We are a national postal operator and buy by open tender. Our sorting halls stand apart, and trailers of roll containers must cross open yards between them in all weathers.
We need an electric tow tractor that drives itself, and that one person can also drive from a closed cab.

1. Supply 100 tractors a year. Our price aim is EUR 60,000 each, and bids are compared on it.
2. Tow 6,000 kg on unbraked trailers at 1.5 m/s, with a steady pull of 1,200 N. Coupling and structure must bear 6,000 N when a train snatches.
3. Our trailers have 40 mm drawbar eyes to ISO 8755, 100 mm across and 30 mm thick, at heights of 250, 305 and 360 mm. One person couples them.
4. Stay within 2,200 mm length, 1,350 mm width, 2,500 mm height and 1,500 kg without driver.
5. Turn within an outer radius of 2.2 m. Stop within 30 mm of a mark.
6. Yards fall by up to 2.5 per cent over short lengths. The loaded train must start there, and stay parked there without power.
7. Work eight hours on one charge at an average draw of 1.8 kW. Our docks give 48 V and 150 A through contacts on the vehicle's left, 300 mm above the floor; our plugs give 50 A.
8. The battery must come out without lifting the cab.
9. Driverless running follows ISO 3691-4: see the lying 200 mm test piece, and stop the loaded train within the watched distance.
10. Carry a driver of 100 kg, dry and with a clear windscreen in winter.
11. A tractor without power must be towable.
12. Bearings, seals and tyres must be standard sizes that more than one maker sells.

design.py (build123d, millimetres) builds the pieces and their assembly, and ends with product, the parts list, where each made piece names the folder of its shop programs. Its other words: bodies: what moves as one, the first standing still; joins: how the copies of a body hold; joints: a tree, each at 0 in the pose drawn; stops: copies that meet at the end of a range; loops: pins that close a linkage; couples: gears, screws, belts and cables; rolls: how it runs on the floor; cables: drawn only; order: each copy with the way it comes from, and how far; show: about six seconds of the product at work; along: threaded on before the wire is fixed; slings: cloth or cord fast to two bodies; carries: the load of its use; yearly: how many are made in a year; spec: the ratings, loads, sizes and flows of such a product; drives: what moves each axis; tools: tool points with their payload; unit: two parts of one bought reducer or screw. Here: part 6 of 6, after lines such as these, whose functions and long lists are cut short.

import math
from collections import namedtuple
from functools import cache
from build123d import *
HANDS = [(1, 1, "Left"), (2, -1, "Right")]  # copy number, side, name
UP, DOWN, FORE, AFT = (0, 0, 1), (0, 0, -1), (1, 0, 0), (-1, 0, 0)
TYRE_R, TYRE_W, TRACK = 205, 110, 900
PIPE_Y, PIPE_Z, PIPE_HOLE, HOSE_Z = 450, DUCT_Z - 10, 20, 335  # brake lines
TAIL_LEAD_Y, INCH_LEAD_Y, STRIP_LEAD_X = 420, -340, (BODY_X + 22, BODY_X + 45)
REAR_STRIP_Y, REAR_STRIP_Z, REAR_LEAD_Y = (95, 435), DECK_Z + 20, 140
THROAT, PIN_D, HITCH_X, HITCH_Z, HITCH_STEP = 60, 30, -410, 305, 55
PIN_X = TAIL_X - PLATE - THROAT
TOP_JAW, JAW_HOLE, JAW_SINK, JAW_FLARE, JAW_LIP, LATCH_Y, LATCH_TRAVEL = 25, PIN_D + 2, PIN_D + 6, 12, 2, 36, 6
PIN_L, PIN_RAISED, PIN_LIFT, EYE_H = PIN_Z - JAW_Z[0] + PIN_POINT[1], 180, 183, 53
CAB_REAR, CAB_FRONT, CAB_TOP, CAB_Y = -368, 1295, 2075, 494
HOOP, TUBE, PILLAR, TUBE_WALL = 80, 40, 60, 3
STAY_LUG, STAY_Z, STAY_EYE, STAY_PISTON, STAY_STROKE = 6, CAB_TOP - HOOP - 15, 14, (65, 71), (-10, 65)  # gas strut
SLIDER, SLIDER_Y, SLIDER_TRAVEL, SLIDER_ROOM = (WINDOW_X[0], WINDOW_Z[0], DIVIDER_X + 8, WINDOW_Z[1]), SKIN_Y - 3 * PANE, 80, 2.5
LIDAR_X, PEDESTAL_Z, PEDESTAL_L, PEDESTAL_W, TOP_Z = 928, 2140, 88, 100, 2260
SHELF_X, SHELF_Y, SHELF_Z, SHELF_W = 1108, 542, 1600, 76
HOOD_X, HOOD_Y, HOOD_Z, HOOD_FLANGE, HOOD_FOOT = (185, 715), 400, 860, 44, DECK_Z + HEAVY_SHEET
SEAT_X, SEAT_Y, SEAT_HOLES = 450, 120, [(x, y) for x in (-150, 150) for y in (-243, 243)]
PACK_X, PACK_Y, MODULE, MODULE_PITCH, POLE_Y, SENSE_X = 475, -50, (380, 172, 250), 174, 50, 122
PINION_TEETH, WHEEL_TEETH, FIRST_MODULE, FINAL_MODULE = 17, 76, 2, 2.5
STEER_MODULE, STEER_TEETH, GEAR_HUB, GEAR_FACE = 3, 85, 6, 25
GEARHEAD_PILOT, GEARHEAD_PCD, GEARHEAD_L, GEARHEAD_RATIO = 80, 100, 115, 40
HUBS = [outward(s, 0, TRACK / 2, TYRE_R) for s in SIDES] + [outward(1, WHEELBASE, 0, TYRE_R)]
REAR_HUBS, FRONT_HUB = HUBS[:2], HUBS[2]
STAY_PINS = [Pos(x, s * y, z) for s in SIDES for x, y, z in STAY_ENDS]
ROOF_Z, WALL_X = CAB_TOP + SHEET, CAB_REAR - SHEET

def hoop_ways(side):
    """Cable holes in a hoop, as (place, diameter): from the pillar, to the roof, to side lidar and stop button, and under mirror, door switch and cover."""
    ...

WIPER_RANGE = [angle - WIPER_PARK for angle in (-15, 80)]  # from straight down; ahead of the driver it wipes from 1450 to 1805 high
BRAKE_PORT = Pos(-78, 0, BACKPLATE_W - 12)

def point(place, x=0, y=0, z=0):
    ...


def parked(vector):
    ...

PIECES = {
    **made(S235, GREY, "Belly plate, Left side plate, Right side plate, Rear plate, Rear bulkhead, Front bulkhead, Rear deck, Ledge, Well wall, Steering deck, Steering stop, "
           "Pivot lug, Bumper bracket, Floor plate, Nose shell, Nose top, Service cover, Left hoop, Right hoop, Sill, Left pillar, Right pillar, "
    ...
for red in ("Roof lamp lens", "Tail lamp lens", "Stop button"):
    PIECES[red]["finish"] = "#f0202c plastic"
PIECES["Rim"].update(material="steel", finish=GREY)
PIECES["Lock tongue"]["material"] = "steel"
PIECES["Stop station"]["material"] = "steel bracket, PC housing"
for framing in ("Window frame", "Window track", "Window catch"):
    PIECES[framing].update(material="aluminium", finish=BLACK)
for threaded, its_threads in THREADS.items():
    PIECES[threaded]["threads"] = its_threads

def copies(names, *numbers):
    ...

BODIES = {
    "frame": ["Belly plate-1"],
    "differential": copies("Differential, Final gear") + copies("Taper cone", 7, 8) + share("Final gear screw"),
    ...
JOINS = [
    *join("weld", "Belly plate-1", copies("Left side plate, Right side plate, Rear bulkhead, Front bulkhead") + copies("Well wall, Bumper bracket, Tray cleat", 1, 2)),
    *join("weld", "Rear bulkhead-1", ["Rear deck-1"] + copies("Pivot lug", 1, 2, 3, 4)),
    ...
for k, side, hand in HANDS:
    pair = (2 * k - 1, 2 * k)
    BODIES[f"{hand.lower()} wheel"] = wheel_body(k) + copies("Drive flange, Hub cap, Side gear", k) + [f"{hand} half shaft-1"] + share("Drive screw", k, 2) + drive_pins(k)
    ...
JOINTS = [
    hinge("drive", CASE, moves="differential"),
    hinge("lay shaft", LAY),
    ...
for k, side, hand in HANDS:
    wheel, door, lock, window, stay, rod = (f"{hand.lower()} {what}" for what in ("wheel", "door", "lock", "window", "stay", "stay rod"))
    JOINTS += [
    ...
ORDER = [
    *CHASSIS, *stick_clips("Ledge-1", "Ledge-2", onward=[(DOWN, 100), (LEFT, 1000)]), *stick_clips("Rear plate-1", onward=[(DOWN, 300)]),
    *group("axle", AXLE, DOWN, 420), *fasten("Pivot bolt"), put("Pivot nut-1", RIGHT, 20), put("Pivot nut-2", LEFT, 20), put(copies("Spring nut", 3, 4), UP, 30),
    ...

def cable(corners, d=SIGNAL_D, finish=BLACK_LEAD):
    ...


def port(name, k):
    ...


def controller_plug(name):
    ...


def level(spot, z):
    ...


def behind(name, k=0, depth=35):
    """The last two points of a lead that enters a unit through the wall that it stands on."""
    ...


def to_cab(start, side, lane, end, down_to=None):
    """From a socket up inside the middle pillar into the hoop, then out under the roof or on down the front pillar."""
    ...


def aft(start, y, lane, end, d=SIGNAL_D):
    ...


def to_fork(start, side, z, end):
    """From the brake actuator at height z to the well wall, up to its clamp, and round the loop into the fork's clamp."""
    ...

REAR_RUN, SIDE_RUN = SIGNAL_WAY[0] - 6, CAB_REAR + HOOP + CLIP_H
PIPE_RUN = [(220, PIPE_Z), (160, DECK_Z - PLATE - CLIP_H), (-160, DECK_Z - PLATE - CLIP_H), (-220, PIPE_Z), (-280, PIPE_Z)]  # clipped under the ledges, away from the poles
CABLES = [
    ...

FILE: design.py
    to_fork(port("Brake actuator", 8), -1, HOSE_Z - 50,
            [level(point(FRONT_HUB * BRAKE_PORT, z=-41), TYRE_R + 45), point(FRONT_HUB * BRAKE_PORT, z=-41), point(FRONT_HUB * BRAKE_PORT)]),
]
for k, side, hand in HANDS:
    lidar_way, stop_way, mirror_way, switch_way = (way for way, _ in hoop_ways(side)[2:-1])
    outlet = port("Brake actuator", 5 if side > 0 else 0)
    CABLES += [
        to_cab(controller_plug(f"{hand.lower()} roof lamp"), side, 0, behind("Roof lamp", k - 1, 45)),
        to_cab(port("Ethernet switch", 5 + k), side, 1, [point(lidar_way, z=SHELF_Y - CAB_Y), (SHELF_X - 34, side * SHELF_Y, point(lidar_way)[2])], [point(lidar_way, z=-24)]),
        to_cab(port("Safety controller", 2 + k), side, 2, [point(stop_way, z=27)], [point(stop_way, -2 * side, 0, -HOOP / 2)]),
        to_cab(port("Ethernet switch", 7 + k), side, 6, [point(mirror_way)], [point(mirror_way, z=-24)]),
        to_cab(port("Safety controller", 16 + k), side, 7, [point(switch_way)], [point(switch_way, z=-22)]),
        aft(controller_plug("tail lamps"), side * 215, k - 1, [(SIDE_RUN, side * TAIL_LEAD_Y), (SIDE_RUN, side * TAIL_LEAD_Y, 1200), *behind("Tail lamp", k - 1)]),
        aft(port("Safety controller", 13), side * REAR_LEAD_Y, 5 + k, [(x, side * REAR_LEAD_Y, REAR_STRIP_Z) for x in (SIDE_RUN, WALL_X)]),
        cable([outlet, level(outlet, PIPE_Z), (outlet[0], side * PIPE_Y, PIPE_Z), *[(PACK_X + x, side * PIPE_Y, z) for x, z in PIPE_RUN],
               (PACK_X + PIPE_RUN[-1][0], side * 320, PIPE_Z), (-60, side * 315, 270),
               point(HUBS[k - 1] * BRAKE_PORT, z=-40), point(HUBS[k - 1] * BRAKE_PORT)]),
    ]

STAGE = -WHEEL_TEETH / PINION_TEETH
product = {
    "name": "Driverless electric tow tractor, 6 t",
    "yearly": 100,
    "pieces": PIECES,
    "bodies": BODIES,
    "joins": JOINS,
    "joints": JOINTS,
    "stops": [{"joint": "hitch pin", "at": 0, "between": copies("Hitch pin, Pin guide")},
              {"joint": "hitch pin", "at": PIN_LIFT, "between": copies("Pin handle, Rear wall")},
              *[{"joint": f"{hand.lower()} window", "at": end, "between": copies("Main light, Window track", k)} for k, _, hand in HANDS for end in (0, SLIDER_TRAVEL)]],
    "loops": [{"between": [f"{hand.lower()} stay rod", f"{hand.lower()} door"], "at": parked(level(point(STAY_PINS[2 * k - 1]), STAY_Z)), "axis": UP} for k, _, hand in HANDS],
    "slings": [[f"Check strap-{k}", "frame", f"{hand.lower()} door"] for k, _, hand in HANDS],
    "couples": [
        {"follows": "lay shaft", "drive": "drive", "ratio": STAGE, "between": copies("Lay shaft, Final gear")},
        {"follows": "traction rotor", "drive": "lay shaft", "ratio": STAGE, "between": copies("Input shaft, Lay gear")},
        # Straight ahead; in a bend the differential lets the wheels part about this mean
        *[{"follows": f"{hand.lower()} wheel", "drive": "drive", "ratio": 1, "between": [f"Side gear-{k}", "Differential-1"], "unit": True} for k, _, hand in HANDS],
        {"follows": "steering pinion", "drive": "steering", "ratio": -STEER_TEETH / PINION_TEETH, "between": copies("Steering pinion, Steering gear")},
        {"follows": "steering rotor", "drive": "steering pinion", "ratio": GEARHEAD_RATIO, "between": copies("Steering rotor, Gearhead shaft"), "unit": True},
    ],
    "drives": [
        {"joint": "drive", "by": copies("Traction motor, Traction rotor"), "rated": 450, "peak": 1350, "speed": 420, "brake": True},  # 24 and 72 N m x 20 x 0.94
        {"joint": "steering", "by": copies("Steering motor, Steering rotor"), "rated": 220, "peak": 450, "speed": 60},  # 1.27 N m x 200 x 0.87
        {"joint": "wiper", "by": copies("Wiper motor, Wiper spindle"), "rated": 6, "peak": 18, "speed": 120},
    ],
    "tools": [{"on": "Seat-1", "at": parked((SEAT_X, SEAT_Y, HOOD_Z + 130)), "payload_kg": 100}],  # the driver; the 6 t are towed, not carried
    "rolls": {"along": parked(FORE), "wheels": [["left wheel", "Tyre-1"], ["right wheel", "Tyre-2"], ["front wheel", "Tyre-3"]], "driven_by": "left wheel"},
    "carries": [{"on": ["Seat-1"], "newtons": 1000}, {"on": ["Hitch pin-1"], "newtons": 1200, "way": parked(AFT)}],
    # 48 V rail, isolated from the chassis: four modules, 300 Ah, 105 A rated and 350 A peak, on 35 mm2. The 200 A fuse in plus and the battery manager
    #   in minus ride on the pack, ahead of its socket, which is dead until the plug's pilot contact is in. Cell voltages and thermistors: battery manager.
    #   From the plug, plus runs by its block, hand switch and main contactor to the inverter, minus by its block, and the manager's signals by theirs.
    # Branches, ahead of the main contactor and behind the relay that the panel's key works: steering drive and brake actuator 30 A each,
    #   cab heater 20 A, converter and inverter logic 20 A, on 4 mm2 or more. With the key off, only the battery manager is fed.
    # Charging: the block (150 A) and the socket (50 A, fused at 63 A) have a contactor each, which the battery manager closes on that inlet's pilot contact.
    # 24 V rail: converter, 25 A, to the fuse board. Computer, safety controller and switch 5 A each; the controller board's logic 2 A,
    #   and its loads 20 A on 2 x 2.5 mm2, which it parts by fuses of 7.5 A for lamps, wiper, horn and fan and 10 A for the trailer socket, on 5 x 1 mm2.
    # Traction motor: three phases from the inverter. Its encoder: one quadrature head to the inverter, one to the safety controller.
    # Parking brake (1.7 A), the actuator's valves, main contactor coil and the steering drive's safe torque off: outputs of the safety controller.
    # Four stop buttons, five contact strips, both scanners, both door switches, inching buttons, the seat, pedal, fluid and hand release switches
    #   and, by the actuator's cable, front wheel sensor and towing valve switch: inputs of the safety controller. It drives only with both doors locked.
    # Thermometer: both elements to the safety controller, which holds the driverless train below 4 degrees, at each switch-on and when a report runs out, until staff report on the yard.
    # Safety stop: the motor brakes the rear axle with 1.7 kN, and the actuator the front drum with 2.4 kN, set by its limiting valve; the rear drums stay off.
    #   With 6 t behind that is 0.56 m/s2, and asks a grip of 0.29 at the rear and 0.36 in front: 2.5 m from 1.5 m/s with reaction, in a field of 3 m.
    #   The contactor opens and the spring brake drops at standstill, or at once if the motor leaves its ramp or power fails. Its 2.24 kN then take
    #   the motor's place and ask a grip of 0.39. Steering stays fed until both the motor's encoder and the front wheel's sensor show standstill.
    # Parked, the spring brake holds the tractor on 17 per cent and the train on 3; with the front drum, the train on 6.
    # Reversing is at 0.3 m/s, and stops in 0.2 m; the rear scanner's field reaches 0.5 m past the hitch over the whole width, also while coupling.
    # Towing without power: with the front wheel on the dolly and its drawbar coupled to a braked vehicle, latch the hand release, then open the towing valve from the seat; the pedal still works the drums.
    # Column, accelerator and angle sensor: the second channel of each goes to the safety controller, which compares it with the first and limits speed in bends.
    # Steering motor, its encoder and the angle sensor: steering drive. Lidars, cameras and radio: Ethernet with 24 V.
    # Operator panel: computer; in manual driving it shows both camera mirrors.
    # Tail, stop, turn and work lamps, wiper, horn, cooling fan, trailer socket, accelerator, column and stalks: controller board.
    "cables": CABLES,
    "order": ORDER,
    "show": [
        {"move": {"pin latch": LATCH_TRAVEL}, "seconds": 0.2},
        {"move": {"hitch pin": PIN_RAISED}, "seconds": 0.5},
        {"move": {"pin latch": 0}, "seconds": 0.1},
        {"move": {"drive": -120}, "seconds": 0.8},
        {"move": {"pin latch": LATCH_TRAVEL}, "seconds": 0.1},
        {"move": {"hitch pin": 0}, "seconds": 0.3},
        {"move": {"pin latch": 0}, "seconds": 0.1},
        {"move": {"drive": 300, "wiper": WIPER_RANGE[1]}, "seconds": 2},
        {"move": {"steering": 45, "steering wheel": 270, "wiper": WIPER_RANGE[0]}, "seconds": 1},
        {"move": {"steering": -45, "steering wheel": -270, "wiper": 0}, "seconds": 1.5},
        {"move": {"steering": 0, "steering wheel": 0, "right lock": 90, "right window": SLIDER_TRAVEL}, "seconds": 0.8},
        {"move": {"right door": 70}, "seconds": 1},
    ],
    "spec": {"size": [1980, 1200, TOP_Z], "grams": 1300000, "volts": 48, "watts": 1800, "run_hours": 8,
             "loads": [{"on": "Hitch pin-1", "newtons": 6000, "way": parked(AFT), "at": parked((PIN_X, 0, HITCH_Z))}]},
}
